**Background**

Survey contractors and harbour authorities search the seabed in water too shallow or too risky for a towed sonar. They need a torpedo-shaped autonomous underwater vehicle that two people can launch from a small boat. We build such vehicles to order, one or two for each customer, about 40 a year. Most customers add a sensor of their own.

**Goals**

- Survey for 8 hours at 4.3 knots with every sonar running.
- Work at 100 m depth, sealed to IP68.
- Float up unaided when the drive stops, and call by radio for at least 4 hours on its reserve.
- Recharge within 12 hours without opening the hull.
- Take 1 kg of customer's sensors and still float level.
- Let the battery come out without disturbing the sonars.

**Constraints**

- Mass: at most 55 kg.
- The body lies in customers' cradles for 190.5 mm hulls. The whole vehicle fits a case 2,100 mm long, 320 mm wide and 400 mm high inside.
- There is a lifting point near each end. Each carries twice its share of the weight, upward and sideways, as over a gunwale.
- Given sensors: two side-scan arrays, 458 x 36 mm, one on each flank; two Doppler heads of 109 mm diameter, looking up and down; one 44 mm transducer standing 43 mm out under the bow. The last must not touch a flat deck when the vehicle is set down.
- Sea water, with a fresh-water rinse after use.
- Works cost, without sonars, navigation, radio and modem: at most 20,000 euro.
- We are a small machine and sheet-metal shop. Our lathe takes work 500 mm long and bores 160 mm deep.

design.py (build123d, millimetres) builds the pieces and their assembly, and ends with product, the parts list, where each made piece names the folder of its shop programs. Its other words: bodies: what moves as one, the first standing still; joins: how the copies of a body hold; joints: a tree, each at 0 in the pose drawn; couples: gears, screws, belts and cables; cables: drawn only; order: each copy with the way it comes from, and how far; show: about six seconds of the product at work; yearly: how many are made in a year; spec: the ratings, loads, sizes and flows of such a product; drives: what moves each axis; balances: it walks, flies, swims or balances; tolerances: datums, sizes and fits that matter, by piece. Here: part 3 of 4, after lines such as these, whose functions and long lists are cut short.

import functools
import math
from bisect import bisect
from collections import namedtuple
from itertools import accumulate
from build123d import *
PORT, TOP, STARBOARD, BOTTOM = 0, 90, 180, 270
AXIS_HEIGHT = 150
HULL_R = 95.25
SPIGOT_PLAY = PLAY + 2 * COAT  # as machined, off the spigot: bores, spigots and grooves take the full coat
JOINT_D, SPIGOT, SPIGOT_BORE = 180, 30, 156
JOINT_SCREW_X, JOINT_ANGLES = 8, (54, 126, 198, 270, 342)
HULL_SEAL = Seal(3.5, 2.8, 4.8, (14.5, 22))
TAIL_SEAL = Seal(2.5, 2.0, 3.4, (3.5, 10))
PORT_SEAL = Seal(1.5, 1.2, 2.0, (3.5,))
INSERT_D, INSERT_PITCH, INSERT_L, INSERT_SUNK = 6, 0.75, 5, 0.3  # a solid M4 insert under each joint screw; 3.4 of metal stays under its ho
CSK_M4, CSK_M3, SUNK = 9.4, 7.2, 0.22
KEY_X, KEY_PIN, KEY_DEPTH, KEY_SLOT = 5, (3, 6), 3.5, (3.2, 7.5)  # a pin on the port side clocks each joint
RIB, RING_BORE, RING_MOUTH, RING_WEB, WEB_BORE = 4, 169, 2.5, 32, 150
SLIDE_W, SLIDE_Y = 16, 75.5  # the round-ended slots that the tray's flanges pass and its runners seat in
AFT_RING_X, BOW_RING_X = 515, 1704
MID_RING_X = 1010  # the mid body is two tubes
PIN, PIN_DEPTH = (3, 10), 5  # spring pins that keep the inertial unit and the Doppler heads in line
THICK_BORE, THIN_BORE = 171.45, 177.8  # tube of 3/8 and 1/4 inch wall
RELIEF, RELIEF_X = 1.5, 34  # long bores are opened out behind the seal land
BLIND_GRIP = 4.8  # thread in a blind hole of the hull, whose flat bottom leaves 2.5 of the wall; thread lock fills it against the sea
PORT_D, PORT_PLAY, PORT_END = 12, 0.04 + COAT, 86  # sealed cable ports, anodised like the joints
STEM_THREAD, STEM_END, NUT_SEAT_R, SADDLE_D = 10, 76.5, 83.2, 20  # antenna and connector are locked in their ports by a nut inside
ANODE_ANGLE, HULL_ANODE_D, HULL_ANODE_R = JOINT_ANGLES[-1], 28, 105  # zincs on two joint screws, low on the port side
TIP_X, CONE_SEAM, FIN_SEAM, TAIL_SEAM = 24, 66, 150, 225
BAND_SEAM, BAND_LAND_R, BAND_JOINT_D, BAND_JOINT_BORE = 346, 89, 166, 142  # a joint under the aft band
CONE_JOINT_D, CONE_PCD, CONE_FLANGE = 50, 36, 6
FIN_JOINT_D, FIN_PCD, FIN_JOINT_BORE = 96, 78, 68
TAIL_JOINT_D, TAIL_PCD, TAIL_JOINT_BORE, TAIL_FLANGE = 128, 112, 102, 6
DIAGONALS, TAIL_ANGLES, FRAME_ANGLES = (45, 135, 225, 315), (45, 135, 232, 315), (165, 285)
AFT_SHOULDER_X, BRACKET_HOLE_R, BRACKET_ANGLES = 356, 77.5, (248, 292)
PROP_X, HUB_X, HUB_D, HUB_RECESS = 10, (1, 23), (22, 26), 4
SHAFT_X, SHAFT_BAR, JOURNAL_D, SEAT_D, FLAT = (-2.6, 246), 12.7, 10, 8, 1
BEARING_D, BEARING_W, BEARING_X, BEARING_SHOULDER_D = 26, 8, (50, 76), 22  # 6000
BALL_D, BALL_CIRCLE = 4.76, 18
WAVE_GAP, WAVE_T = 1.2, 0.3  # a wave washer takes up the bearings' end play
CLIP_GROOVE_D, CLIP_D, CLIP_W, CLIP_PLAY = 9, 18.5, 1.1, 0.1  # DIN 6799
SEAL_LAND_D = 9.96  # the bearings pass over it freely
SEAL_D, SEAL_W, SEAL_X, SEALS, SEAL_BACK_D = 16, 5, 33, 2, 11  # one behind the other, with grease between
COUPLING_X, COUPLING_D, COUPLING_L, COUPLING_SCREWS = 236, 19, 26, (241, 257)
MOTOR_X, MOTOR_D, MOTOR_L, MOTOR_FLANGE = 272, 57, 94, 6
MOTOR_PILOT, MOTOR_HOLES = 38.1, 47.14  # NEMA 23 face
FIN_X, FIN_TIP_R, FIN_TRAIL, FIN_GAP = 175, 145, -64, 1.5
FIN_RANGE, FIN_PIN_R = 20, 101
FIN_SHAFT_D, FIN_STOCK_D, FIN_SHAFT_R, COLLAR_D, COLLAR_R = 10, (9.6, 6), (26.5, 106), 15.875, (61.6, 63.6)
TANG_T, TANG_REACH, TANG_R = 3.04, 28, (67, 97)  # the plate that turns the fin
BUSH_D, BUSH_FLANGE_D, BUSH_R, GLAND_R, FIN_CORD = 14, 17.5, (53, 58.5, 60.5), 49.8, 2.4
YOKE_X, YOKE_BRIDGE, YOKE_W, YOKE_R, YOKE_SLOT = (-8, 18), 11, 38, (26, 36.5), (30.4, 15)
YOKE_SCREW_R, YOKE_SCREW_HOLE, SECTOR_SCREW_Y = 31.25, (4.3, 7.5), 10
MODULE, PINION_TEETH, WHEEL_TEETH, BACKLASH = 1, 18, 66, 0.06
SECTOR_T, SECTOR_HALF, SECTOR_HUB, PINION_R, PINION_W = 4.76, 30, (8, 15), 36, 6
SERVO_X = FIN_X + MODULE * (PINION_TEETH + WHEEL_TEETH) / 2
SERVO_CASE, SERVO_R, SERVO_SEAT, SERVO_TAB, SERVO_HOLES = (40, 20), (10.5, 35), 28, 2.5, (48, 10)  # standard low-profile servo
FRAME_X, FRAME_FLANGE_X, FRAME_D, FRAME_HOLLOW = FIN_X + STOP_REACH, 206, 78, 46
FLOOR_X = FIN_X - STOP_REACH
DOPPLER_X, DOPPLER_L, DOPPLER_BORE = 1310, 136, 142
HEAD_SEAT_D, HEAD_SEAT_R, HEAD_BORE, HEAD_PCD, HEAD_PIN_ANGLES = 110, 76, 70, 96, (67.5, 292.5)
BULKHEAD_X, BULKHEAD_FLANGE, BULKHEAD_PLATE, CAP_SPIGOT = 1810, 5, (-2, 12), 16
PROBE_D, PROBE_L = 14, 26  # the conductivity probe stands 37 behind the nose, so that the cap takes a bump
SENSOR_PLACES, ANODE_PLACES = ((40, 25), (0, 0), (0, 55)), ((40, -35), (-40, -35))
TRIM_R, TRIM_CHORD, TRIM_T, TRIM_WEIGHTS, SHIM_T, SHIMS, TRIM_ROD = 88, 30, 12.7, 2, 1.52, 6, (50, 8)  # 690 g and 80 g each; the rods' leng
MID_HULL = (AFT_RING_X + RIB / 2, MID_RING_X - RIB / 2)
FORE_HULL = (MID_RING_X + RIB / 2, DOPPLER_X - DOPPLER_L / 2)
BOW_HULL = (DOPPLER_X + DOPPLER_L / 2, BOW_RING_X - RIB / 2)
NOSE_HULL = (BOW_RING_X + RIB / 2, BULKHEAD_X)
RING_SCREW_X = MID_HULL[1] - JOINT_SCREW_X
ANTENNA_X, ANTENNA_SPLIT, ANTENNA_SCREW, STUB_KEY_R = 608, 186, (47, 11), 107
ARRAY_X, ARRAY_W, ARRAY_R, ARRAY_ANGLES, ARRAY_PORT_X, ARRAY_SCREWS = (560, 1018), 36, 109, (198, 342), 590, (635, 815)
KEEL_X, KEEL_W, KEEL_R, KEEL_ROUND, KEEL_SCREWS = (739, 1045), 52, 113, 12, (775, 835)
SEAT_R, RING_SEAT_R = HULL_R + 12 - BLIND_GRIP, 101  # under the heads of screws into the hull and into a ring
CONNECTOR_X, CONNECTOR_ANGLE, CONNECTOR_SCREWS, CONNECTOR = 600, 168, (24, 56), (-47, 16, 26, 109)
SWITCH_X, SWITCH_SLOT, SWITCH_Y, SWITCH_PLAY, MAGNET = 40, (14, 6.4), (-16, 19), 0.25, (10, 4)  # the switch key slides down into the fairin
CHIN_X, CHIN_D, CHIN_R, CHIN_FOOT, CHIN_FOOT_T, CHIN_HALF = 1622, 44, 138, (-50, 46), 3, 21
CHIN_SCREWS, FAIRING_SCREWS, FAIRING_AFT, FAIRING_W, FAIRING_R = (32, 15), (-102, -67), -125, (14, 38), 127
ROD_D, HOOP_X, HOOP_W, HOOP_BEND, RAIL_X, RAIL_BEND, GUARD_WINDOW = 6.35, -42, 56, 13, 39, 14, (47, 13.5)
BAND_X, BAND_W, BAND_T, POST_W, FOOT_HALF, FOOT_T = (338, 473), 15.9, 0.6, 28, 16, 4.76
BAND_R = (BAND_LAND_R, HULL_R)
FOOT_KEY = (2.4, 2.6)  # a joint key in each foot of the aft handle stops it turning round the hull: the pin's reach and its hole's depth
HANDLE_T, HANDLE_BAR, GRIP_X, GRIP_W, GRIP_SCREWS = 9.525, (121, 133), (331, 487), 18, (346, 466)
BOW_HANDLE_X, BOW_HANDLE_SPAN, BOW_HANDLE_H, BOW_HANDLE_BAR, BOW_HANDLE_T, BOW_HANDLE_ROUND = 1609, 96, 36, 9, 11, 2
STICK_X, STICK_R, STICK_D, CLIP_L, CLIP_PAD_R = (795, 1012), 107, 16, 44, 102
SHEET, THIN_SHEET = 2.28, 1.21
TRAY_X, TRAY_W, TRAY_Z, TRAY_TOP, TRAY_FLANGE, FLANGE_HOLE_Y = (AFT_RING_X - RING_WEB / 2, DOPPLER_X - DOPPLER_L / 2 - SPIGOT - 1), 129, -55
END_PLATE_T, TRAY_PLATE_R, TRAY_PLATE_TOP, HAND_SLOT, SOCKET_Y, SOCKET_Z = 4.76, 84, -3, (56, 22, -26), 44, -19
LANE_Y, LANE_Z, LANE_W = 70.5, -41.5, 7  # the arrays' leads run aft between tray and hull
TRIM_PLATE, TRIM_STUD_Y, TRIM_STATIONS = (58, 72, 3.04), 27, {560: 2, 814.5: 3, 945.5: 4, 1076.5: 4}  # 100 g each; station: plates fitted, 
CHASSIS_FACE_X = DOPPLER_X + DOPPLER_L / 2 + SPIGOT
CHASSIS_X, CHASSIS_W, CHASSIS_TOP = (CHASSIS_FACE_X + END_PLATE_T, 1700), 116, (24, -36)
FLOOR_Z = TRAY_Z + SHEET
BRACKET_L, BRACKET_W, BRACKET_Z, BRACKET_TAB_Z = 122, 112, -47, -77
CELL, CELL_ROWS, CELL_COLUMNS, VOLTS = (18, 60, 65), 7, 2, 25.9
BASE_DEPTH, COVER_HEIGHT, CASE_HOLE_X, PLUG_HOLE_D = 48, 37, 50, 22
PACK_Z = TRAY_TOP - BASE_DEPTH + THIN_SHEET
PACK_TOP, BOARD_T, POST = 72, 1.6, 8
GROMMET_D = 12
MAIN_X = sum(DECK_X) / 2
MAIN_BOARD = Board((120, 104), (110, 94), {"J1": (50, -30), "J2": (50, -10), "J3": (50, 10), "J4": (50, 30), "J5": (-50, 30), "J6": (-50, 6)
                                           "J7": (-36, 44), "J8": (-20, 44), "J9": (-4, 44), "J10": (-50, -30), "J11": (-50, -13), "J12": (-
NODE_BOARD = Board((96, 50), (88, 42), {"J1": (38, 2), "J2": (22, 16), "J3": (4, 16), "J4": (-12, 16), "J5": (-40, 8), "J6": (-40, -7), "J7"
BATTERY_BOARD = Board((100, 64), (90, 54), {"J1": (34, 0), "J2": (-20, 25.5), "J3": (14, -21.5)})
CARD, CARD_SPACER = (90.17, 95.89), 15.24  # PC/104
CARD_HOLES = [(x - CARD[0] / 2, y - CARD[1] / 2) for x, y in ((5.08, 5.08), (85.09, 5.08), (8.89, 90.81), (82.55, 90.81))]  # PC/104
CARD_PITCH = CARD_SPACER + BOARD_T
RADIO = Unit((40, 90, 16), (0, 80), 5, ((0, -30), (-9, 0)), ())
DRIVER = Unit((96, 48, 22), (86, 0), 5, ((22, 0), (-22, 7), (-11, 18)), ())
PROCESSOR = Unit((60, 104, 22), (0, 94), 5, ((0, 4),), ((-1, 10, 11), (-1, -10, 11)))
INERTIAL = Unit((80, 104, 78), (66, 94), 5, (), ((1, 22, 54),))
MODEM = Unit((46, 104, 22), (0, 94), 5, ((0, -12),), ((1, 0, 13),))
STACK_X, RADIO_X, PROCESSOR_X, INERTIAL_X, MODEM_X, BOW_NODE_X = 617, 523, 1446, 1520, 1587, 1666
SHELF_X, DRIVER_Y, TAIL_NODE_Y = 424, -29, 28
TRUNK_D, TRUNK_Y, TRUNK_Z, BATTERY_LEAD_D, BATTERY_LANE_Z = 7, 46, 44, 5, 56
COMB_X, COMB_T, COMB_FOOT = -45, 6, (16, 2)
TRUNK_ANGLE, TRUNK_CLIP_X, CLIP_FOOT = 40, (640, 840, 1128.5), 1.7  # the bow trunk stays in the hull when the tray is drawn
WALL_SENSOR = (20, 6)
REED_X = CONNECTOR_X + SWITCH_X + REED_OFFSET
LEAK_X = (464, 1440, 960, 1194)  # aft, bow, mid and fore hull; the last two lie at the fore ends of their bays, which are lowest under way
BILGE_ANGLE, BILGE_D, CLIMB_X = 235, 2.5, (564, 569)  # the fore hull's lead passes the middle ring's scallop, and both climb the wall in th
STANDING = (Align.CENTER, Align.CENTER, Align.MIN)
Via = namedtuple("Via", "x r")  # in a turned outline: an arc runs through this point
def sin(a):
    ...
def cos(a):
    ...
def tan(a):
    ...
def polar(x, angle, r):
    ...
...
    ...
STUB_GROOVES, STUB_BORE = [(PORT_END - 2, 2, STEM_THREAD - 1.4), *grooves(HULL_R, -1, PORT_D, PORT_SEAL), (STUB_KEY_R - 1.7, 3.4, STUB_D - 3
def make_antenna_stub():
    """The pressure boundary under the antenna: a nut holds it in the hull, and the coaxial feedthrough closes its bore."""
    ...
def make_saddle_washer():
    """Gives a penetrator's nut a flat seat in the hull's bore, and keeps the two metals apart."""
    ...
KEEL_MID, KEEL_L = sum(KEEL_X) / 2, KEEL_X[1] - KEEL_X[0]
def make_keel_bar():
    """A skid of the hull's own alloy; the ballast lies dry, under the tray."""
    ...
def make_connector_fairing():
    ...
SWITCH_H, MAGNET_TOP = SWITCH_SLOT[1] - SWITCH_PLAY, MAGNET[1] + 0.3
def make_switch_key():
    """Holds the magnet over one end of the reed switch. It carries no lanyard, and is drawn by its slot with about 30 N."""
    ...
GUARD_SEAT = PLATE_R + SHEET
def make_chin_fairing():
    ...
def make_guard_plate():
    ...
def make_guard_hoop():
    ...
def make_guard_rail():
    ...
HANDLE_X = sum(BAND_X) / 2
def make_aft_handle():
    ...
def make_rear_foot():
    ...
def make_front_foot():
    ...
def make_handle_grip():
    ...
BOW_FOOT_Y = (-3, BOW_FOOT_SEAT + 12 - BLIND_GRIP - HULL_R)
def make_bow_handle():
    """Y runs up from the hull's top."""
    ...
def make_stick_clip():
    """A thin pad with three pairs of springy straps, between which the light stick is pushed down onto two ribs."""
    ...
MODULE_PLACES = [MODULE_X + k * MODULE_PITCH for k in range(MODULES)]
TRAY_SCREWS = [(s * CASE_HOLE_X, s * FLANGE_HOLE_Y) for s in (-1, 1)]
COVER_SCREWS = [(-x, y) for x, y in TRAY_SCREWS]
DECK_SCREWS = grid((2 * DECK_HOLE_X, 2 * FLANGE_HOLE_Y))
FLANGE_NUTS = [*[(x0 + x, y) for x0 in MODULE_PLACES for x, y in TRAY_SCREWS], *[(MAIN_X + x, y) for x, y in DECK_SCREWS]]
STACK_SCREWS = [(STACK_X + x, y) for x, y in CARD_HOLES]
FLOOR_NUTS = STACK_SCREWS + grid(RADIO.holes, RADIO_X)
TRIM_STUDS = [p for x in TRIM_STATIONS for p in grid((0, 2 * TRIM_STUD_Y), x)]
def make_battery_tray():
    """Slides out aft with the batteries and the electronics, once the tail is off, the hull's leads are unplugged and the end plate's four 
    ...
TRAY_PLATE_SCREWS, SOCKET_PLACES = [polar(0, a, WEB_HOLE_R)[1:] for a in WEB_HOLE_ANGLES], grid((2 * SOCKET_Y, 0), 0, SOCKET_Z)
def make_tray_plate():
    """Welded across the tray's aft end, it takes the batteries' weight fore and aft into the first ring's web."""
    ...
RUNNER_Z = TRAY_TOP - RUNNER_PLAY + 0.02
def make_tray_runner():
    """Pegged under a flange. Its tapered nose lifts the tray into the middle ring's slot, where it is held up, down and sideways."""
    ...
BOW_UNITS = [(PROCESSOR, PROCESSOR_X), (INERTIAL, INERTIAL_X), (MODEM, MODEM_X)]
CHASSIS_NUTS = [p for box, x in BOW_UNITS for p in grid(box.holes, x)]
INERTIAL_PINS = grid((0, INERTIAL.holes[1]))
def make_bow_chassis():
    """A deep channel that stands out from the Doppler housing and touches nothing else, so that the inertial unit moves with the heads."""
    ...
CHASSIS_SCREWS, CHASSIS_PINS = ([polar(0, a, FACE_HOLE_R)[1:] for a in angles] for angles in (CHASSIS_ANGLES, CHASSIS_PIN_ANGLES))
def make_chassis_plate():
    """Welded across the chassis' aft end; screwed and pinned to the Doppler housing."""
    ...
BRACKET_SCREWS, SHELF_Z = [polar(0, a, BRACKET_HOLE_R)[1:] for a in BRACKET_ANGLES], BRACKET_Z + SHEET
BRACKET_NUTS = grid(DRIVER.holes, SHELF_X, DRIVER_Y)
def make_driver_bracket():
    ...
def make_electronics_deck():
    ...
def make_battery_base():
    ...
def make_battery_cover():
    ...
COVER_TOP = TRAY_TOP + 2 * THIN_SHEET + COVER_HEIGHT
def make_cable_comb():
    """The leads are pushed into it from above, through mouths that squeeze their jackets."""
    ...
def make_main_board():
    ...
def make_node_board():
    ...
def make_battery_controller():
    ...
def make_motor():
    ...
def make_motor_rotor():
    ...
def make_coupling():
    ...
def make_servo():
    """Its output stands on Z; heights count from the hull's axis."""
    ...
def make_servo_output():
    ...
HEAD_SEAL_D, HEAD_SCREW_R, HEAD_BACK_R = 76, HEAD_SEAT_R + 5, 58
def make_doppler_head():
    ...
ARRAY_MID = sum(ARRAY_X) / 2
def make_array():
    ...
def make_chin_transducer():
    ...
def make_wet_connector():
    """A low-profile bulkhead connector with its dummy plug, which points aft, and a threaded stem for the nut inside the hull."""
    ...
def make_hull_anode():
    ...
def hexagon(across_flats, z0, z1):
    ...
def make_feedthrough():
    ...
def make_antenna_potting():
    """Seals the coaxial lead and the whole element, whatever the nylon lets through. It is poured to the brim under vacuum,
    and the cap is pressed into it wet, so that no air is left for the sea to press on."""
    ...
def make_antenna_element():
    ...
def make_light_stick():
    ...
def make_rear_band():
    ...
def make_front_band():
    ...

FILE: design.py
def make_cell_pack():
    """Fourteen prismatic cells under a moulded frame, which carries the straps and the controller's posts with their brass inserts."""
    with BuildPart() as part:
        with Locations((0, 0, CELL[2] / 2)):
            with GridLocations(CELL[0], CELL[1], CELL_ROWS, CELL_COLUMNS):
                Box(CELL[0] - 0.4, CELL[1] - 0.4, CELL[2])
        chamfer(part.edges().group_by(Axis.Z)[0], 1)
        block(about(CELL[0] * CELL_ROWS), about(CELL[1] * CELL_COLUMNS), (CELL[2], CELL[2] + 2))
        post(7, CELL[2], PACK_TOP, grid(BATTERY_BOARD.holes))
        post(3, CELL[2] + 2, PACK_TOP, grid(BATTERY_BOARD.holes), Mode.SUBTRACT)
    return part.part


def make_unit(box, pins=()):
    """A bought electronics unit with a screw lug at each end, and a round keyed socket for each lead."""
    length, width, height = box.size
    across = box.holes[1] > box.holes[0]
    with BuildPart() as part:
        block(about(length), about(width), (0, box.foot))
        block(about(length - 20 * (not across)), about(width - 20 * across), (0, height))
        fillet(part.edges().filter_by(Axis.Z), 2)
        post(3.4, 0, box.foot, grid(box.holes), Mode.SUBTRACT)
        for pin in pins:
            post(PIN[0], 0, box.foot, [pin], Mode.SUBTRACT)
        with Locations(*upright(box.lid_sockets, height), *[axial(way * length / 2, y, z, way) for way, y, z in box.end_sockets]):
            Cylinder(4.9, 4, align=STANDING)
            Cylinder(3.7, 4, align=STANDING, mode=Mode.SUBTRACT)
            with Locations((4, 0, 0)):
                Box(2, 1.5, 4, align=STANDING, mode=Mode.SUBTRACT)
    return part.part


def make_stack_card():
    with BuildPart() as part:
        post(6, 0, CARD_SPACER, CARD_HOLES)
        block(about(CARD[0]), about(CARD[1]), (CARD_SPACER, CARD_PITCH))
        block((-20, 20), (-15, 25), (CARD_PITCH, CARD_PITCH + 6))
        block((-CARD[0] / 2, -36), about(68), (CARD_PITCH, CARD_PITCH + 8))
        block((-33, 43), (-38, -28), (CARD_PITCH, CARD_PITCH + 11))
        block((-31, 41), (-36, -30), (CARD_PITCH + 4, CARD_PITCH + 11), Mode.SUBTRACT)
        block((-30.8, 40.8), (-35.8, -30.2), (CARD_SPACER - 10.4, CARD_SPACER))
        post(3.2, 0, CARD_PITCH, CARD_HOLES, Mode.SUBTRACT)
    return part.part


SOCKET_THREAD, SOCKET_H = 9, 7.5


def make_array_socket():
    with BuildPart() as part:
        post(10, -SOCKET_THREAD, 0)
        hexagon(12, 0, 2.5)
        post(9.8, 0, SOCKET_H)
        post(7.4, 2.5, SOCKET_H, mode=Mode.SUBTRACT)
        block((3, 5), about(1.5), (2.5, SOCKET_H), Mode.SUBTRACT)
    return part.part


def clip_r(d):
    return (THICK_BORE - d) / 2 - CLIP_FOOT


def make_wall_clip(d, mouth):
    """Its foot lies against the hull's bore."""
    with BuildPart() as part:
        with BuildSketch(Plane.YZ):
            with Locations((0, clip_r(d))):
                Circle(d / 2 + 1.3)
                Circle(d / 2 + 0.2, mode=Mode.SUBTRACT)
                Rectangle(mouth, d, align=(Align.CENTER, Align.MAX), mode=Mode.SUBTRACT)
        extrude(amount=3, both=True)
        shell_segment(THICK_BORE / 2 - 1.2, 1.2, 4, about(12))
    return part.part


SENSOR_THREAD, SENSOR_SEAL_D = 14, 11.5


def make_port_sensor(d, height):
    with BuildPart() as part:
        hexagon(19, 0, 7)
        post(d, 7, height)
        post(10, -SENSOR_THREAD, 0)
        add(make_washer(SENSOR_SEAL_D, SENSOR_SEAL_D + 2 * PORT_SEAL.width, PORT_SEAL.depth), mode=Mode.SUBTRACT)
    return part.part


def make_wall_sensor(bore):
    """A small potted sensor that lies against the hull's bore."""
    with BuildPart() as part:
        shell_segment(bore / 2 - WALL_SENSOR[1], WALL_SENSOR[1], 4, about(WALL_SENSOR[0]))
    return part.part


# ======================================================================== standard parts
def hex_socket(across, top, depth):
    with BuildSketch(Plane.XY.offset(top)) as sketch:
        RegularPolygon(across / 2, 6, major_radius=False)
    extrude(sketch.sketch, -depth, mode=Mode.SUBTRACT)


def shank(d, length):
    return [(d / 2, 0.4 - length), (d / 2 - 0.4, -length), (0, -length)]


@functools.cache
def make_cap_screw(d, length):
    head, key = {3: (5.5, 2.5), 4: (7, 3)}[d]
    with BuildPart() as part:
        spun([(0, d), (head / 2 - 0.3, d), (head / 2, d - 0.3), (head / 2, 0), (d / 2, 0), *shank(d, length)])
        hex_socket(key, d, d / 2)
    return part.part


@functools.cache
def make_countersunk_screw(d, length):
    with BuildPart() as part:
        spun([(0, 0), (1.12 * d, 0), (d / 2, -0.62 * d), *shank(d, length)])
        hex_socket({3: 2, 4: 2.5}[d], 0, 0.4 * d)
    return part.part


@functools.cache
def make_button_screw(d, length):
    with BuildPart() as part:
        spun([(0, 0.55 * d), (0.39 * d, 0.55 * d), Via(0.72 * d, 0.38 * d), (0.95 * d, 0.08 * d), (0.95 * d, 0), (d / 2, 0), *shank(d, length)])
        hex_socket({3: 2, 4: 2.5}[d], 0.55 * d, 0.35 * d)
    return part.part


@functools.cache
def make_set_screw(d, length):
    with BuildPart() as part:
        spun([(0, 0), (d / 2, 0), *shank(d, length)])
        hex_socket(d / 2, 0, d / 2)
    return part.part


def make_dome_nut():
    with BuildPart() as part:
        hexagon(10, 0, 4.8)
        spun([(0, 4.8), (4.75, 4.8), (4.75, 7.25), Via(4.75 * cos(45), 7.25 + 4.75 * sin(45)), (0, 12)])
        post(6, 0, 7.2, mode=Mode.SUBTRACT)
    return part.part


def make_thin_nut():
    with BuildPart() as part:
        hexagon(16, 0, 5)
        spun([(0, 0), (8, 0), (9.3, 1), (9.3, 4), (8, 5), (0, 5)], Mode.INTERSECT)
        post(STEM_THREAD, 0, 5, mode=Mode.SUBTRACT)
    return part.part


def make_locknut():
    with BuildPart() as part:
        hexagon(7, 0, 3.2)
        spun([(0, 3.2), (3.3, 3.2), (2.8, 5), (0, 5)])
        post(4, 0, 5, mode=Mode.SUBTRACT)
    return part.part


def make_rod(d, length):
    with BuildPart() as part:
        spun([(0, 0), (d / 2, 0), *shank(d, length)])
    return part.part


def make_clinch_stud(d, length):
    with BuildPart() as part:
        spun([(0, 0), (d / 2, 0), *[(r, -z) for r, z in shank(d, length)]])
    return part.part


def make_magnet():
    with BuildPart() as part:
        post(MAGNET[0], 0, MAGNET[1])
        chamfer(part.edges().filter_by(GeomType.CIRCLE), 0.15)
    return part.part


def make_wave_washer():
    """Three waves, which reach 0.1 into what they press on."""
    rise = (WAVE_GAP - WAVE_T) / 2 + 0.1
    waves = [Edge.make_spline([Vector(r * cos(a), r * sin(a), rise * (1 + cos(3 * a)) - 0.1) for a in range(0, 360, 10)], periodic=True) for r in (BEARING_SHOULDER_D / 2, BEARING_D / 2 - 0.2)]
    with BuildPart() as part:
        add(Solid.extrude(Face.make_surface_from_curves(*waves), (0, 0, WAVE_T)))
    return part.part


@functools.cache
def make_washer(bore, outside, thick):
    with BuildPart() as part:
        post(outside, 0, thick)
        post(bore, 0, thick, mode=Mode.SUBTRACT)
    return part.part


@functools.cache
def make_o_ring(bore, cord):
    with BuildPart() as part:
        Torus((bore + cord) / 2, cord / 2)
    return part.part


def make_bearing_outer():
    with BuildPart() as part:
        post(BEARING_D, 0, BEARING_W)
        chamfer(part.edges().filter_by(GeomType.CIRCLE), 0.3)
        post(15.7, 0, BEARING_W, mode=Mode.SUBTRACT)
        for z in (0, BEARING_W):
            post(22, z - 0.3, z + 0.3, mode=Mode.SUBTRACT)  # the shields lie under the faces
        with Locations((0, 0, BEARING_W / 2)):
            Torus(BALL_CIRCLE / 2, BALL_D / 2)
    return part.part


def make_bearing_inner():
    with BuildPart() as part:
        add(make_washer(JOURNAL_D, 15.1, BEARING_W))
        with Locations((0, 0, BEARING_W / 2)):
            Torus(BALL_CIRCLE / 2, BALL_D / 2 + 0.1, mode=Mode.SUBTRACT)
    return part.part


def make_e_clip():
    with BuildPart() as part:
        add(make_washer(CLIP_GROOVE_D, CLIP_D, CLIP_W))
        block((0, CLIP_D), about(7.6), (0, CLIP_W), Mode.SUBTRACT)
    return part.part


def make_shaft_seal():
    """A cup that opens toward the sea, with its lip drawn in by a spring."""
    lip = SEAL_LAND_D / 2 - 0.02
    with BuildPart() as part:
        spun([(SEAL_D / 2, 0), (SEAL_D / 2, SEAL_W), (7.2, SEAL_W), (7.2, 1.5), (5.8, 1.5), (5.7, 4.5), (lip, 4.4), (lip, 3.8), (5.1, 1.5), (5.1, 0)])
    return part.part


def make_clinch_nut():
    with BuildPart() as part:
        spun([(1.5, -0.9), (2.1, -0.9), (2.1, 0), (3.15, 0), (3.15, 1.5), (1.5, 1.5)])
    return part.part

def make_grommet(d, sheet):
    r, t = d / 2, sheet / 2
    with BuildPart() as part:
        spun([(r - 1.2, -t - 1), (r + 1.5, -t - 1), (r + 1.5, -t), (r, -t), (r, t), (r + 1.5, t), (r + 1.5, t + 1), (r - 1.2, t + 1)])
    return part.part


def make_thread_insert():
    with BuildPart() as part:
        post(INSERT_D, -INSERT_L, 0)
        post(4, -INSERT_L, 0, mode=Mode.SUBTRACT)
    return part.part


def make_spring_pin(d, length):
    with BuildPart() as part:
        add(make_washer(0.6 * d, d, length))
    return part.part


# ======================================================================== where the copies go, with the hull's axis on X
def ring_places(*sets):
    return [axial(x0 + x + width / 2) for x0, cuts in sets for x, width, _ in cuts]


def stretched(d, seal):
    """An O-ring as it lies on its groove's root; it is bought 2 to 4 % smaller."""
    return make_o_ring(d - 2 * seal.depth, seal.cord)


def joint_screws(x, r=HULL_R, angles=JOINT_ANGLES):
    return [radial(x, a, r - SUNK) for a in angles]


def insert_ring(x, r=spigot_r()):
    return [radial(x, a, r - INSERT_SUNK) for a in JOINT_ANGLES]


def circle_screws(x, pcd, angles, way=1):
    return [axial(*polar(x, a, pcd / 2), way) for a in angles]


def end_on(x):
    """A place for a plate across the hull, with its aft face at x."""
    return Plane.YZ.location * Pos(0, 0, x)


def upright(places, z, x0=0):
    return [Pos(x0 + x, y, z) for x, y in places]


AXIS = Pos(0, 0, AXIS_HEIGHT)
OUTWARD = Rot(0, -90, 0)  # stands a piece that is turned about X on Z
RING_X, FIN_SIDES, HEAD_SIDES = (AFT_RING_X, MID_RING_X, BOW_RING_X), (TOP, BOTTOM, PORT, STARBOARD), (TOP, BOTTOM)
fin_places = [radial(FIN_X, a) for a in FIN_SIDES]
drive_places = [radial(FIN_X, a) for a in SERVO_SIDES]
yoke_places = [drive_places[0], drive_places[1] * Rot(0, 0, 180)]
servo_places = [radial(SERVO_X, a) for a in SERVO_SIDES]
pinion_places = [p * Rot(0, 0, 180 / PINION_TEETH) for p in servo_places]
head_places = [radial(DOPPLER_X, a) for a in HEAD_SIDES]
array_places = [radial(ARRAY_MID, a) for a in ARRAY_ANGLES]
antenna_place, chin_place, connector_place = radial(ANTENNA_X, TOP), radial(CHIN_X, BOTTOM), radial(CONNECTOR_X, CONNECTOR_ANGLE)
sensor_places = [axial(BULKHEAD_X + BULKHEAD_PLATE[1], y, z) for y, z in SENSOR_PLACES]
anode_places = [axial(BULKHEAD_X + BULKHEAD_PLATE[1], y, z) for y, z in ANODE_PLACES]
DECK_Z, COVER_Z, TRIM_X = TRAY_TOP + SHEET, TRAY_TOP + 2 * THIN_SHEET, BULKHEAD_X - SPIGOT
main_place = Pos(MAIN_X, 0, TRAY_TOP + POST)
node_places = [Pos(SHELF_X, TAIL_NODE_Y, BRACKET_Z + POST), Pos(BOW_NODE_X, 0, TRAY_Z + POST) * Rot(0, 0, 90)]
controller_places = [Pos(x, 0, PACK_Z + PACK_TOP) for x in MODULE_PLACES]
penetrator_places, switch_place = (antenna_place, connector_place), connector_place * Pos(SWITCH_X, 0, HULL_R + 0.02)
HULL_ANODE_X, TRAY_FACE_X, CLIP_RISE = (AFT_HULL_END - JOINT_SCREW_X, BOW_HULL[1] - JOINT_SCREW_X), TRAY_X[0] - END_PLATE_T, (0, 0, (THIN_BORE - THICK_BORE) / 2)
SHIM_X = TRIM_X - TRIM_WEIGHTS * TRIM_T
hull_anode_places = [radial(x, ANODE_ANGLE) for x in HULL_ANODE_X]
key_places = {"Aft hull-1": [radial(BAND_SEAM - KEY_X, PORT, spigot_r(BAND_JOINT_D) - KEY_DEPTH)],
              **{name: [radial(x, PORT, spigot_r() - KEY_DEPTH) for x in stations] for name, stations in (
                  *[(f"Joint ring-{k + 1}", [x + u for u in about(RIB + 2 * KEY_X)]) for k, x in enumerate(RING_X)],
                  ("Doppler housing-1", [DOPPLER_X + u for u in about(DOPPLER_L + 2 * KEY_X)]), ("Nose bulkhead-1", [BULKHEAD_X - KEY_X]))},
              **{f"{name} foot-1": [radial(x, TOP, r - FOOT_KEY[0])] for name, x, r in zip(("Rear", "Front"), BAND_X, BAND_R)}}
insert_places = {"Aft hull-1": insert_ring(BAND_SEAM - JOINT_SCREW_X, spigot_r(BAND_JOINT_D)),
                 **{f"Joint ring-{k + 1}": [p for u in about(RIB + 2 * JOINT_SCREW_X) for p in insert_ring(x + u)] for k, x in enumerate(RING_X)},
                 "Doppler housing-1": [p for u in about(DOPPLER_L + 2 * JOINT_SCREW_X) for p in insert_ring(DOPPLER_X + u)],
                 "Nose bulkhead-1": insert_ring(BULKHEAD_X - JOINT_SCREW_X) + insert_ring(BULKHEAD_X + BULKHEAD_FLANGE + JOINT_SCREW_X, spigot_r(JOINT_D - CAP_PLAY, 0))}
pin_places = {"Doppler housing-1": [*[p * Pos(x, y, HEAD_SEAT_R - PIN_DEPTH) for p in head_places for x, y in HEAD_PINS], *[axial(CHASSIS_FACE_X - PIN_DEPTH, y, z) for y, z in CHASSIS_PINS]],
              "Bow chassis-1": upright(INERTIAL_PINS, FLOOR_Z + INERTIAL.foot + 1 - PIN[1], INERTIAL_X)}
locknuts = {"tray": [p * Rot(180, 0, 0) for x, count in TRIM_STATIONS.items() for p in upright(grid((0, 2 * TRIM_STUD_Y)), TRAY_Z - count * TRIM_PLATE[2], x)],
            "nose": [axial(SHIM_X - SHIMS * SHIM_T, y, z, -1) for y, z in TRIM_RODS]}
board_holes = [p * Pos(x, y, 0) for p, board in ((main_place, MAIN_BOARD), *[(p, NODE_BOARD) for p in node_places]) for x, y in grid(board.holes)]

hull_rings = ring_places(*[(x, RING_GROOVES) for x in RING_X], (DOPPLER_X, DOPPLER_GROOVES), (BULKHEAD_X, BULKHEAD_GROOVES))
port_rings = [p * Pos(0, 0, PORT_SEAL_R) for p in (antenna_place, connector_place, chin_place, *[radial(ARRAY_PORT_X, a) for a in ARRAY_ANGLES])]
hull_screws = {
    "band": joint_screws(BAND_SEAM - JOINT_SCREW_X, BAND_LAND_R), "tail": joint_screws(HULL_ANODE_X[0], angles=JOINT_ANGLES[:-1]),
    "mid aft": joint_screws(MID_HULL[0] + JOINT_SCREW_X), "mid fore": joint_screws(RING_SCREW_X, angles=JOINT_ANGLES[:2]),
    "fore aft": joint_screws(FORE_HULL[0] + JOINT_SCREW_X), "fore fore": joint_screws(FORE_HULL[1] - JOINT_SCREW_X),
    "bow aft": joint_screws(BOW_HULL[0] + JOINT_SCREW_X), "bow fore": joint_screws(HULL_ANODE_X[1], angles=JOINT_ANGLES[:-1]),
    "nose aft": joint_screws(NOSE_HULL[0] + JOINT_SCREW_X), "nose fore": joint_screws(NOSE_HULL[1] - JOINT_SCREW_X),
    "cap": joint_screws(BULKHEAD_X + BULKHEAD_FLANGE + JOINT_SCREW_X)}
cap_screws = {
    "cone": circle_screws(CONE_END + CONE_FLANGE, CONE_PCD, DIAGONALS),
    "motor": [axial(MOTOR_X + MOTOR_FLANGE, y, z) for y, z in grid((MOTOR_HOLES, MOTOR_HOLES))],
    "heads": [p * Pos(x, y, HEAD_SCREW_R) for p in head_places for x, y in HEAD_SCREWS],
    "antenna": [antenna_place * Pos(ANTENNA_SCREW[0], y, ANTENNA_SEAT + 12 - BLIND_GRIP) for y in about(2 * ANTENNA_SCREW[1])],
    "connector": [connector_place * Pos(x, 0, SEAT_R) for x in CONNECTOR_SCREWS],
    "arrays": [radial(x, a, SEAT_R) for a in ARRAY_ANGLES for x in ARRAY_SCREWS], "keel": [radial(x, BOTTOM, SEAT_R) for x in KEEL_SCREWS],
    "chin": [chin_place * Pos(x, 0, SEAT_R) for x in FAIRING_SCREWS], "chassis": [axial(CHASSIS_X[0], y, z) for y, z in CHASSIS_SCREWS]}
button_screws = {
    "bracket": [axial(AFT_SHOULDER_X + SHEET, y, z) for y, z in BRACKET_SCREWS],
    "guard": [chin_place * radial(x, TOP + a, GUARD_SEAT) for x, a in grid([2 * v for v in CHIN_SCREWS])]}
short_screws = {
    "main board": [p * Pos(0, 0, BOARD_T) for p in board_holes[:4]], "tail node": [p * Pos(0, 0, BOARD_T) for p in board_holes[4:8]],
    "bow node": [p * Pos(0, 0, BOARD_T) for p in board_holes[8:]],
    **{f"cover {k}": upright(COVER_SCREWS, COVER_Z, x) for k, x in enumerate(MODULE_PLACES)},
    "pinions": [p * Pos(0, 0, PINION_R + PINION_W + 0.5) for p in servo_places]}
tray_screws = {"deck": upright(DECK_SCREWS, DECK_Z, MAIN_X), "modules": [p for x in MODULE_PLACES for p in upright(TRAY_SCREWS, COVER_Z, x)]}
clinch_nuts = {
    **{f"Battery base-{k + 1}": upright(COVER_SCREWS, TRAY_TOP, x) for k, x in enumerate(MODULE_PLACES)},
    "Battery tray-1": upright(FLANGE_NUTS, TRAY_TOP - SHEET) + upright(FLOOR_NUTS, TRAY_Z),
    "Bow chassis-1": upright(CHASSIS_NUTS, TRAY_Z), "Driver bracket-1": upright(BRACKET_NUTS, BRACKET_Z)}
controller_screws = {k: [p * Pos(x, y, BOARD_T) for x, y in grid(BATTERY_BOARD.holes)] for k, p in enumerate(controller_places)}
long_screws = {
    "servos": [p * Pos(0, 0, SERVO_TAB) for p in SERVO_SCREWS],
    "driver": upright(grid(DRIVER.holes, SHELF_X, DRIVER_Y), SHELF_Z + DRIVER.foot), "radio": upright(grid(RADIO.holes, RADIO_X), FLOOR_Z + RADIO.foot),
    "bow units": [p for box, x in BOW_UNITS for p in upright(grid(box.holes, x), FLOOR_Z + box.foot)]}
flush_screws = {
    **{f"sector {k}": [p * Pos(0, y, YOKE_R[1] + SECTOR_T - 0.24) for y in about(2 * SECTOR_SCREW_Y)] for k, p in enumerate(drive_places)},
    "grip": [Pos(x, 0.24 - GRIP_W / 2, sum(HANDLE_BAR) / 2) * Rot(90, 0, 0) for x in GRIP_SCREWS]}
# Screws that come out in service, or lie against plastics that thread lock would crack, have a nylon patch.
# A joint's screws run in inserts that are set in polysulphide sealant and stay in, and go in wet with PTFE barrier paste, so the sea meets no bare thread.
# At each joint one screw's seat, on the zincs' line, is masked and pasted: through its insert it bonds each section to the next, and all to the zincs.
HULL_SCREW, RING_SCREW, FRAME_SCREW, TRAY_SCREW, CONTROLLER_SCREW, STACK_SCREW, PLATE_SCREW, ZINC_SCREW = (
    f"{name} screw, nylon patch" for name in ("Hull", "Ring", "Frame", "Tray", "Controller", "Stack", "End plate", "Hull anode"))
SHORT, LONG, BUTTON, FLUSH, CAP_SCREW, SET_SCREW, YOKE_SCREW, HOUSING_SCREW, TAIL_SCREW, HANDLE_SCREW = (
    f"{name} screw, thread lock" for name in ("Short", "Long", "Button", "Flush", "Cap", "Coupling", "Yoke", "Fin housing", "Tail", "Handle"))
NUT, PORT_NUT, ROD, INSERT = "Propeller nut, thread lock", "Penetrator nut, thread lock", "Trim rod, thread lock", "Thread insert, in sealant"
SCREW_SETS = {HULL_SCREW: hull_screws, CAP_SCREW: cap_screws, BUTTON: button_screws, SHORT: short_screws, LONG: long_screws, FLUSH: flush_screws,
              TRAY_SCREW: tray_screws, CONTROLLER_SCREW: controller_screws, "Clinch nut": clinch_nuts, "Joint key": key_places, "Locating pin": pin_places, "Trim locknut": locknuts,
              INSERT: insert_places}
fin_housing_screws, tail_screws = circle_screws(FLOOR_X, FIN_PCD, DIAGONALS), circle_screws(TAIL_SHOULDER_X, TAIL_PCD, TAIL_ANGLES)
ring_screws = [radial(RING_SCREW_X, a, RING_SEAT_R) for a in JOINT_ANGLES[2:]]


def copies(piece, places):
    return [AXIS * place * piece for place in places]


def every(sets):
    return [place for places in sets.values() for place in places]


if __name__ == "__main__":
    fin, stack_card = make_fin(), make_stack_card()
    assembly = Compound(children=[
        AXIS * Pos(DOPPLER_X, 0, 0) * make_doppler_housing(),  # Doppler housing-1
        AXIS * make_end_cone(),  # End cone-1
        AXIS * make_tail_cone(),  # Tail cone-1
        AXIS * make_fin_housing(),  # Fin housing-1
        AXIS * make_tail_housing(),  # Tail housing-1
        AXIS * make_aft_hull(),  # Aft hull-1
        AXIS * Pos(MID_HULL[0], 0, 0) * make_mid_hull(),  # Mid hull-1
        AXIS * Pos(FORE_HULL[0], 0, 0) * make_fore_hull(),  # Fore hull-1
        AXIS * Pos(BOW_HULL[0], 0, 0) * make_bow_hull(),  # Bow hull-1
        AXIS * Pos(NOSE_HULL[0], 0, 0) * make_nose_hull(),  # Nose hull-1
        *copies(make_joint_ring(), [Pos(x, 0, 0) for x in RING_X]),  # Joint ring
        AXIS * Pos(BULKHEAD_X, 0, 0) * make_nose_bulkhead(),  # Nose bulkhead-1
        AXIS * Pos(BULKHEAD_X + BULKHEAD_FLANGE, 0, 0) * make_nose_cap(),  # Nose cap-1
        *copies(make_spring_pin(*KEY_PIN), every(key_places)),  # Joint key
        *copies(make_thread_insert(), every(insert_places)),  # Thread insert, in sealant
        *copies(make_trim_weight(), [end_on(TRIM_X - (k + 1) * TRIM_T) for k in range(TRIM_WEIGHTS)]),  # Trim weight
        *copies(make_trim_shim(), [end_on(SHIM_X - (k + 1) * SHIM_T) for k in range(SHIMS)]),  # Trim shim
        *copies(make_rod(4, TRIM_ROD[0]), [axial(TRIM_X + TRIM_ROD[1] - TRIM_ROD[0], y, z, -1) for y, z in TRIM_RODS]),  # Trim rod, thread lock
        *copies(stretched(JOINT_D, HULL_SEAL), hull_rings),  # Hull O-ring
        *copies(stretched(BAND_JOINT_D, HULL_SEAL), ring_places((0, AFT_HULL_GROOVES))),  # Aft hull O-ring
        *copies(stretched(TAIL_JOINT_D, TAIL_SEAL), ring_places((0, TAIL_HOUSING_GROOVES))),  # Tail housing O-ring
        *copies(stretched(FIN_JOINT_D, TAIL_SEAL), ring_places((0, FIN_HOUSING_GROOVES))),  # Fin housing O-ring
        *copies(stretched(CONE_JOINT_D, TAIL_SEAL), ring_places((0, END_CONE_GROOVES))),  # End cone O-ring
        *copies(make_o_ring(9.5, PORT_SEAL.cord), port_rings),  # Port O-ring

        AXIS * make_propeller(),  # Propeller-1
        AXIS * make_propeller_shaft(),  # Propeller shaft-1
        AXIS * axial(HUB_X[1], way=-1) * make_washer(8.4, 16, 1.6),  # Thrust washer-1
        AXIS * axial(HUB_X[0] + HUB_RECESS, way=-1) * make_washer(6.4, 12, 1.6),  # Propeller washer-1
        AXIS * axial(HUB_X[0] + HUB_RECESS - 1.6, way=-1) * make_dome_nut(),  # Propeller nut, thread lock-1
        *copies(make_bearing_outer(), [axial(x) for x in BEARING_X]),  # Bearing outer ring
        *copies(make_bearing_inner(), [axial(x) for x in BEARING_X]),  # Bearing inner ring
        AXIS * Pos(BEARING_X[0] + BEARING_W, 0, 0) * make_bearing_spacer(),  # Bearing spacer-1
        AXIS * axial(BEARING_X[0] - CLIP_PLAY, way=-1) * make_e_clip(),  # Shaft clip-1
        AXIS * axial(WAVE_X) * make_wave_washer(),  # Wave washer-1
        *copies(make_shaft_seal(), [axial(SEAL_END - k * SEAL_W, way=-1) for k in range(SEALS)]),  # Shaft seal
        AXIS * Pos(TIP_X, 0, 0) * make_seal_retainer(),  # Seal retainer-1
        AXIS * make_drive_frame(),  # Drive frame-1
        AXIS * axial(MOTOR_X) * make_motor(),  # Motor-1
        AXIS * axial(MOTOR_X) * make_motor_rotor(),  # Motor rotor-1
        AXIS * Pos(COUPLING_X, 0, 0) * make_coupling(),  # Coupling-1
        *copies(make_set_screw(4, 6), [radial(x, BOTTOM, SEAT_D / 2 - FLAT + 6) for x in COUPLING_SCREWS]),  # Coupling screw, thread lock

        AXIS * fin_places[0] * fin,  # Top fin-1
        *copies(fin, fin_places[1:]),  # Fin
        *copies(make_fin_shaft(), [p * OUTWARD for p in fin_places]),  # Fin shaft
        *copies(make_fin_tang(), [p * Pos(0, TANG_T / 2, 0) * Rot(90, 0, 0) for p in fin_places]),  # Fin tang
        *copies(make_fin_bush(), [p * OUTWARD for p in fin_places]),  # Fin bush
        *copies(make_o_ring(FIN_SHAFT_D, FIN_CORD), [p * Pos(0, 0, (GLAND_R + BUSH_R[0]) / 2) for p in fin_places]),  # Fin O-ring
        *copies(make_washer(10.4, 16, 1), [p * Pos(0, 0, BUSH_R[2]) for p in fin_places]),  # Fin washer
        *copies(make_spring_pin(*PIN), [p * Pos(0, PIN[1] / 2, FIN_PIN_R) * Rot(90, 0, 0) for p in fin_places]),  # Fin pin
        *copies(make_yoke(), yoke_places),  # Yoke
        *copies(make_sector(), [p * Pos(0, 0, YOKE_R[1]) for p in drive_places]),  # Sector
        *copies(make_pinion(), [p * Pos(0, 0, PINION_R) for p in pinion_places]),  # Pinion
        *copies(make_washer(3.2, 7, 0.5), [p * Pos(0, 0, PINION_R + PINION_W) for p in servo_places]),  # Pinion washer
        *copies(make_servo(), servo_places),  # Servo
        *copies(make_servo_output(), pinion_places),  # Servo output

        AXIS * antenna_place * make_antenna_mast(),  # Antenna mast-1
        AXIS * antenna_place * make_antenna_cap(),  # Antenna cap-1
        AXIS * antenna_place * OUTWARD * make_antenna_stub(),  # Antenna stub-1
        AXIS * antenna_place * Pos(0, 0, ELEMENT_Z) * make_antenna_element(),  # Antenna element-1
        AXIS * antenna_place * make_feedthrough(),  # Antenna feedthrough-1
        AXIS * antenna_place * make_antenna_potting(),  # Antenna potting-1
        AXIS * antenna_place * Pos(0, -STUB_GROOVES[2][2] / 2 - 0.2, STUB_KEY_R) * Rot(90, 0, 0) * make_spring_pin(*PIN),  # Mast pin-1
        *copies(make_saddle_washer(), penetrator_places),  # Saddle washer
        *copies(make_thin_nut(), [p * Pos(0, 0, NUT_SEAT_R) * Rot(180, 0, 0) for p in penetrator_places]),  # Penetrator nut, thread lock
        *copies(make_array(), array_places),  # Side-scan array
        AXIS * radial(KEEL_MID, BOTTOM) * make_keel_bar(),  # Keel bar-1
        AXIS * connector_place * make_wet_connector(),  # Wet connector-1
        AXIS * connector_place * make_connector_fairing(),  # Connector fairing-1
        AXIS * switch_place * make_switch_key(),  # Switch key-1
        AXIS * switch_place * Pos(0, 0, MAGNET_TOP - MAGNET[1]) * make_magnet(),  # Switch magnet-1
        *copies(make_doppler_head(), head_places),  # Doppler head
        *copies(make_spring_pin(*PIN), every(pin_places)),  # Locating pin
        *copies(make_o_ring(HEAD_SEAL_D + 1, TAIL_SEAL.cord), [p * Pos(0, 0, HEAD_SEAT_R + TAIL_SEAL.depth / 2) for p in head_places]),  # Head O-ring
        AXIS * chin_place * make_chin_transducer(),  # Chin transducer-1
        AXIS * chin_place * make_chin_fairing(),  # Chin fairing-1
        AXIS * chin_place * make_guard_plate(),  # Guard plate-1
        AXIS * chin_place * Pos(HOOP_X, 0, 0) * make_guard_hoop(),  # Guard hoop-1
        AXIS * chin_place * make_guard_rail(),  # Guard rail-1
        AXIS * Pos(HANDLE_X, HANDLE_T / 2, 0) * Rot(90, 0, 0) * make_aft_handle(),  # Aft handle-1
        AXIS * Pos(BAND_X[0], 0, 0) * make_rear_foot(),  # Rear foot-1
        AXIS * Pos(BAND_X[1], 0, 0) * make_front_foot(),  # Front foot-1
        AXIS * Pos(HANDLE_X, 0, 0) * make_handle_grip(),  # Handle grip-1
        AXIS * Pos(BAND_X[0], 0, 0) * make_rear_band(),  # Rear band-1
        AXIS * Pos(BAND_X[1], 0, 0) * make_front_band(),  # Front band-1
        AXIS * Pos(BOW_HANDLE_X, 0, HULL_R) * Rot(90, 0, 0) * make_bow_handle(),  # Bow handle-1
        *copies(make_stick_clip(), [Pos(x, 0, 0) for x in STICK_X]),  # Stick clip
        AXIS * Pos(STICK_X[0], 0, STICK_R) * make_light_stick(),  # Pink light stick-1
        AXIS * Pos(STICK_X[1], 0, STICK_R) * make_light_stick(),  # Green light stick-1
        AXIS * sensor_places[0] * make_port_sensor(17, 26),  # Depth sensor-1
        AXIS * sensor_places[1] * make_port_sensor(PROBE_D, PROBE_L),  # Conductivity probe-1
        AXIS * sensor_places[2] * make_port_sensor(15, 16),  # Relief valve-1
        *copies(make_o_ring(12, PORT_SEAL.cord), [p * Pos(0, 0, PORT_SEAL.depth / 2) for p in sensor_places]),  # Sensor O-ring
        *copies(make_washer(4.5, 30, 10), anode_places),  # Anode
        *copies(make_hull_anode(), hull_anode_places),  # Hull anode

        AXIS * Pos(TRAY_X[0], 0, 0) * make_battery_tray(),  # Battery tray-1
        AXIS * end_on(TRAY_FACE_X) * make_tray_plate(),  # Tray plate-1
        *copies(make_tray_runner(), [Pos(MID_RING_X, 0, RUNNER_Z) * Rot(0, 0, a) * Pos(0, SLIDE_Y, 0) for a in (PORT, STARBOARD)]),  # Tray runner
        *copies(make_array_socket(), [axial(TRAY_FACE_X, y, z, -1) for y, z in SOCKET_PLACES]),  # Array socket
        *copies(make_clinch_stud(4, 20), [p * Rot(180, 0, 0) for p in upright(TRIM_STUDS, FLOOR_Z)]),  # Trim stud
        *copies(make_trim_plate(), [Pos(x, 0, TRAY_Z - (k + 1) * TRIM_PLATE[2]) for x, count in TRIM_STATIONS.items() for k in range(count)]),  # Trim plate
        *copies(make_locknut(), every(locknuts)),  # Trim locknut
        *copies(make_wall_clip(TRUNK_D, 0.8 * TRUNK_D), [radial(x, TRUNK_ANGLE, rise) for x, rise in zip(TRUNK_CLIP_X, CLIP_RISE)]),  # Trunk clip
        *copies(make_wall_clip(2 * BILGE_D, 0.8 * BILGE_D), [radial(x, BILGE_ANGLE) for x in TRUNK_CLIP_X[:2]]),  # Probe lead clip
        AXIS * Pos(CHIN_X, 0, TRAY_Z + SHEET / 2) * make_grommet(GROMMET_D, SHEET),  # Grommet-1
        *copies(make_battery_base(), [Pos(x, 0, TRAY_TOP - BASE_DEPTH) for x in MODULE_PLACES]),  # Battery base
        *copies(make_clinch_nut(), [p * Rot(180, 0, 0) for p in every(clinch_nuts)]),  # Clinch nut
        *copies(make_cell_pack(), [Pos(x, 0, PACK_Z) for x in MODULE_PLACES]),  # Battery cell pack
        *copies(make_battery_controller(), controller_places),  # Battery controller
        *copies(make_battery_cover(), [Pos(x, 0, COVER_TOP) * Rot(180, 0, 0) for x in MODULE_PLACES]),  # Battery cover
        *copies(make_grommet(PLUG_HOLE_D, THIN_SHEET), upright([(x, 0) for x in MODULE_PLACES], COVER_TOP - THIN_SHEET / 2, BATTERY_BOARD.plugs["J1"][0])),  # Battery grommet

        *copies(make_cable_comb(), [Pos(x + COMB_X, 0, 0) for x in MODULE_PLACES]),  # Cable comb
        AXIS * Pos(MAIN_X, 0, TRAY_TOP) * make_electronics_deck(),  # Electronics deck-1
        AXIS * main_place * make_main_board(),  # Main board-1
        *copies(make_node_board(), node_places),  # Node board
        *copies(make_washer(3, 4.2, POST), [p * Pos(0, 0, -POST) for p in board_holes]),  # Standoff
        AXIS * Pos(STACK_X, 0, FLOOR_Z) * stack_card,  # Sonar processor-1
        AXIS * Pos(STACK_X, 0, FLOOR_Z + CARD_PITCH) * stack_card,  # Computer-1
        AXIS * Pos(RADIO_X, 0, FLOOR_Z) * make_unit(RADIO),  # Radio-1
        AXIS * Pos(AFT_SHOULDER_X, 0, 0) * make_driver_bracket(),  # Driver bracket-1
        AXIS * Pos(SHELF_X, DRIVER_Y, SHELF_Z) * make_unit(DRIVER),  # Motor driver-1
        AXIS * Pos(CHASSIS_X[0], 0, 0) * make_bow_chassis(),  # Bow chassis-1
        AXIS * end_on(CHASSIS_FACE_X) * make_chassis_plate(),  # Chassis plate-1
        AXIS * Pos(PROCESSOR_X, 0, FLOOR_Z) * make_unit(PROCESSOR),  # Doppler processor-1
        AXIS * Pos(INERTIAL_X, 0, FLOOR_Z) * make_unit(INERTIAL, INERTIAL_PINS),  # Inertial unit-1
        AXIS * Pos(MODEM_X, 0, FLOOR_Z) * make_unit(MODEM),  # Acoustic modem-1
        *copies(make_wall_sensor(JOINT_D), [radial(x, BOTTOM, r) for x, r in zip(LEAK_X, (0, RELIEF, RELIEF, RELIEF))]),  # Leak probe
        AXIS * radial(REED_X, CONNECTOR_ANGLE) * make_wall_sensor(THICK_BORE),  # Reed switch-1

        *copies(make_countersunk_screw(4, 10), every(hull_screws)),  # Hull screw, nylon patch
        *copies(make_countersunk_screw(4, 12), circle_screws(FRAME_FLANGE_X - SUNK, TAIL_PCD, FRAME_ANGLES)),  # Frame screw, nylon patch
        *copies(make_cap_screw(4, 12), every(cap_screws)),  # Cap screw, thread lock
        *copies(make_button_screw(4, 10), every(button_screws)),  # Button screw, thread lock
        *copies(make_cap_screw(3, 6), every(short_screws)),  # Short screw, thread lock
        *copies(make_cap_screw(3, 10), every(long_screws)),  # Long screw, thread lock
        *copies(make_cap_screw(3, 6), every(controller_screws)),  # Controller screw, nylon patch
        *copies(make_cap_screw(3, 8), every(tray_screws)),  # Tray screw, nylon patch
        *copies(make_cap_screw(4, 16), [p * axial(-YOKE_X[0], 0, YOKE_SCREW_R) for p in fin_places]),  # Yoke screw, thread lock
        *copies(make_countersunk_screw(3, 10), every(flush_screws)),  # Flush screw, thread lock
        *copies(make_cap_screw(4, 25), fin_housing_screws),  # Fin housing screw, thread lock
        *copies(make_cap_screw(4, 40), tail_screws),  # Tail screw, thread lock
        *copies(make_cap_screw(4, 16), ring_screws),  # Ring screw, nylon patch
        *copies(make_cap_screw(4, 16), [p * Pos(0, 0, 10) for p in anode_places]),  # Anode screw
        *copies(make_cap_screw(4, 16), [p * Pos(0, 0, RING_SEAT_R) for p in hull_anode_places]),  # Hull anode screw, nylon patch
        *copies(make_cap_screw(4, 12), [axial(TRAY_FACE_X, y, z, -1) for y, z in TRAY_PLATE_SCREWS]),  # End plate screw, nylon patch
        *copies(make_cap_screw(3, 40), upright(STACK_SCREWS, FLOOR_Z + 2 * CARD_PITCH)),  # Stack screw, nylon patch
        *copies(make_cap_screw(4, 12), upright(BOW_HANDLE_SCREWS, HULL_R + BOW_FOOT_Y[1], BOW_HANDLE_X)),  # Handle screw, thread lock
    ])

# ======================================================================== the product
def named(piece, first, last=None):
    return [f"{piece}-{k}" for k in range(first, (last or first) + 1)]


def screws(piece, key):
    """The names of one set of screws or nuts."""
    sets = SCREW_SETS[piece]
    first = 1 + sum(len(sets[k]) for k in list(sets)[:list(sets).index(key)])
    return named(piece, first, first + len(sets[key]) - 1)


def put(names, way=None, travel=30, **more):
    step = {"put": [names] if isinstance(names, str) else list(names), **more}
    return {**step, "from": [round(v, 6) for v in way], "travel": travel} if way else step


def fit(names, places, travel=30):
    """Steps that bring copies in along their own Z, those of one direction together."""
    ways = {}
    for name, place in zip(names, places):
        ways.setdefault(tuple(round(v, 6) + 0 for v in Plane(place).z_dir), []).append(name)
    return [put(group, way, travel) for way, group in ways.items()]


def drive_in(piece, key, travel=20):
    return fit(screws(piece, key), SCREW_SETS[piece][key], travel)


def clinch(sheet):
    return put(screws("Clinch nut", sheet), DOWN, 8)


def group(name, *steps):
    return {"group": name, "steps": list(steps)}


def spot(point):
    return [round(v, 3) for v in Vector(point) + Vector(0, 0, AXIS_HEIGHT)]


def cable(d, *corners, finish="black rubber"):
    """A lead along straight runs, with bends of 3.3 diameters."""
    points = [Vector(c) for c in corners]
    ways = [(b - a).normalized() for a, b in zip(points, points[1:])]
    through = [(points[0], ways[0])]
    for corner, a, b in zip(points[1:], ways, ways[1:]):
        reach = 3.3 * d * tan(a.get_angle(b) / 2)
        through += [(corner - a * reach, a), (corner + b * reach, b)]
    return {"d": d, "finish": finish, "through": [["hull", spot(p), [round(v, 4) for v in w]] for p, w in [*through, (points[-1], ways[-1])]]}


def plug(place, board, name, z=None):
    """A socket on a board, or the point above it at height z."""
    p = (place * Pos(*board.plugs[name], BOARD_T)).position
    return (p.X, p.Y, p.Z if z is None else z)


def rise(place, board, name, z):
    return [plug(place, board, name), plug(place, board, name, z)]


def made(folder, material, finish, **more):
    return {"folder": folder, "material": material, "finish": finish, **more}


def stainless(name):
    return {"bought": name, "material": "stainless steel 316", "finish": "stainless steel"}


def o_ring(size):
    return {"bought": f"ORING {size}", "material": "rubber NBR", "finish": "black rubber"}


def piston_ring(bore, seal):
    return unit(f"O-ring {bore} x {seal.cord}, NBR 70, fitted stretched", round(0.003 * (bore + seal.cord) * seal.cord**2, 1), "black rubber", "rubber NBR")


def unit(name, grams, finish, material="aluminium 6061-T6", **more):
    return {"bought": name, "grams": grams, "finish": finish, "material": material, **more}


def fit_at(x, d, size, ra=0.8):
    return {"at": [x, 0, d / 2], "size": size, "ra": ra}


def bore_fit(x, d=JOINT_D):
    return fit_at(x, d, "H8")


def spigot_fits(cuts, d=JOINT_D):
    """The land between each pair of O-rings, and the roots of their grooves."""
    return [*[fit_at((a + width + b) / 2, d - SPIGOT_PLAY, "js7") for (a, width, _), (b, _, _) in zip(sorted(cuts)[::2], sorted(cuts)[1::2])],
            *[fit_at(x + width / 2, root, "js9", 1.6) for x, width, root in cuts]]


def port_fits(holes):
    return [{"at": list(Vector(h["at"]) + Vector(h["along"]) * (HULL_R - PORT_SEAL_R)), "size": "H8", "ra": 0.8} for h in holes if "ream" in h]


def limits(*features):
    return {"general": "ISO 2768-mK", "features": list(features)}


def thread(male, d, pitch, start, end):
    return {"male": male, "d": d, "pitch": pitch, "from": list(start), "to": list(end)}


ALLOY, SHEET_ALLOY, STAINLESS, ACETAL = "aluminium 6061-T6", "aluminium 5052-H32", "stainless steel 316", "acetal (POM)"
HULL_BLACK, BLACK, ORANGE = "#16171b anodised aluminium", "#141416 plastic", "#f0501a plastic"
AFT, FORE, UP, DOWN = (-1, 0, 0), (1, 0, 0), (0, 0, 1), (0, 0, -1)
MOTOR_NAME = "brushless DC motor 57 mm, 24 V 190 W, 0.6 N m, with Hall sensor encoder"
SERVO_NAME = "low-profile brushless servo, 5 V, 0.6 N m continuous, 1 N m peak, 180 degrees, with gearbox and magnetic encoder"
SENSOR_PORT = [thread(True, 10, 1, (0, 0, 0), (0, 0, -SENSOR_THREAD))]
FIT_X, TAIL_FIT_X = ((sum(seal.places) + seal.width) / 2 for seal in (HULL_SEAL, TAIL_SEAL))  # between a joint's two O-rings
GEAR_RATIO = WHEEL_TEETH / PINION_TEETH
main = lambda name, z: rise(main_place, MAIN_BOARD, name, z)
tail_node = lambda name, z: rise(node_places[0], NODE_BOARD, name, z)
bow_node = lambda name, z: rise(node_places[1], NODE_BOARD, name, z)
lid = lambda box, k, x, y=0, z=FLOOR_Z: (x + box.lid_sockets[k][0], y + box.lid_sockets[k][1], z + box.size[2])
flank = lambda box, k, x: (x + box.end_sockets[k][0] * box.size[0] / 2, box.end_sockets[k][1], FLOOR_Z + box.end_sockets[k][2])
driver = lambda k: lid(DRIVER, k, SHELF_X, DRIVER_Y, SHELF_Z)
COAX_Z, LEAK_R, REED_R, TRUNK_R = 62, JOINT_D / 2 - WALL_SENSOR[1], THICK_BORE / 2 - WALL_SENSOR[1] / 2, clip_r(TRUNK_D)
SERVICE_LOOP, NOSE_LOOP_X = ((520, -30), (410, -30), (410, 30)), (1750, 1775)  # slack for drawing off tail and nose
STACK_END, SONAR_Z, COMPUTER_Z = STACK_X - CARD[0] / 2, FLOOR_Z + CARD_PITCH + 4, FLOOR_Z + 2 * CARD_PITCH + 4
MOTOR_END, SERVO_LEAD_X, SERVO_LEAD_R, SENSOR_END = MOTOR_X + MOTOR_L, 240, 48, BULKHEAD_X + BULKHEAD_PLATE[1] - SENSOR_THREAD


def jumper(d, start, end, **more):
    """From one socket up, across and down to another."""
    return cable(d, *start, (*end[:2], start[1][2]), end, **more)


def elbow(d, start, x, end_z):
    """From a socket along X, then straight up or down."""
    return cable(d, start, (x, *start[1:]), (x, start[1], end_z))


def battery_leads(place, socket_name):
    """A module's lead to the main board, and the flat power and tap leads from its cells."""
    out, into = rise(place, BATTERY_BOARD, "J1", BATTERY_LANE_Z), main(socket_name, BATTERY_LANE_Z)
    leads = [cable(BATTERY_LEAD_D, *out, (out[1][0] - 60, *into[1][1:]), *into[::-1], finish="red rubber")]
    for name, d, side, height in (("J3", 2.5, -1, 3.7), ("J2", 1.5, 1, 2.4)):
        x, y, z = plug(place, BATTERY_BOARD, name)
        leads.append(cable(d, (x, y, z + height), (x, side * 52, z + height), (x, side * 52, PACK_Z + CELL[2] + 2), finish="red rubber"))
    return leads


def array_leads(angle):
    """Aft beside the tray to a socket on its end plate, and from there to the sonar card."""
    side, turn_x = math.copysign(1, cos(angle)), TRAY_FACE_X - SOCKET_H - 11
    lane, place = (side * LANE_Y, LANE_Z), (side * SOCKET_Y, SOCKET_Z)
    return [cable(3, polar(ARRAY_PORT_X, angle, PORT_END), polar(ARRAY_PORT_X, angle, PORT_END - 11.5), (ARRAY_PORT_X - 40, *lane), (turn_x, *lane), (turn_x, *place), (TRAY_FACE_X - 2.5, *place)),
            cable(3, (TRAY_FACE_X + SOCKET_THREAD, *place), (RADIO_X, *place), (STACK_END - 12, side * 26, SONAR_Z), (STACK_END, side * 26, SONAR_Z))]
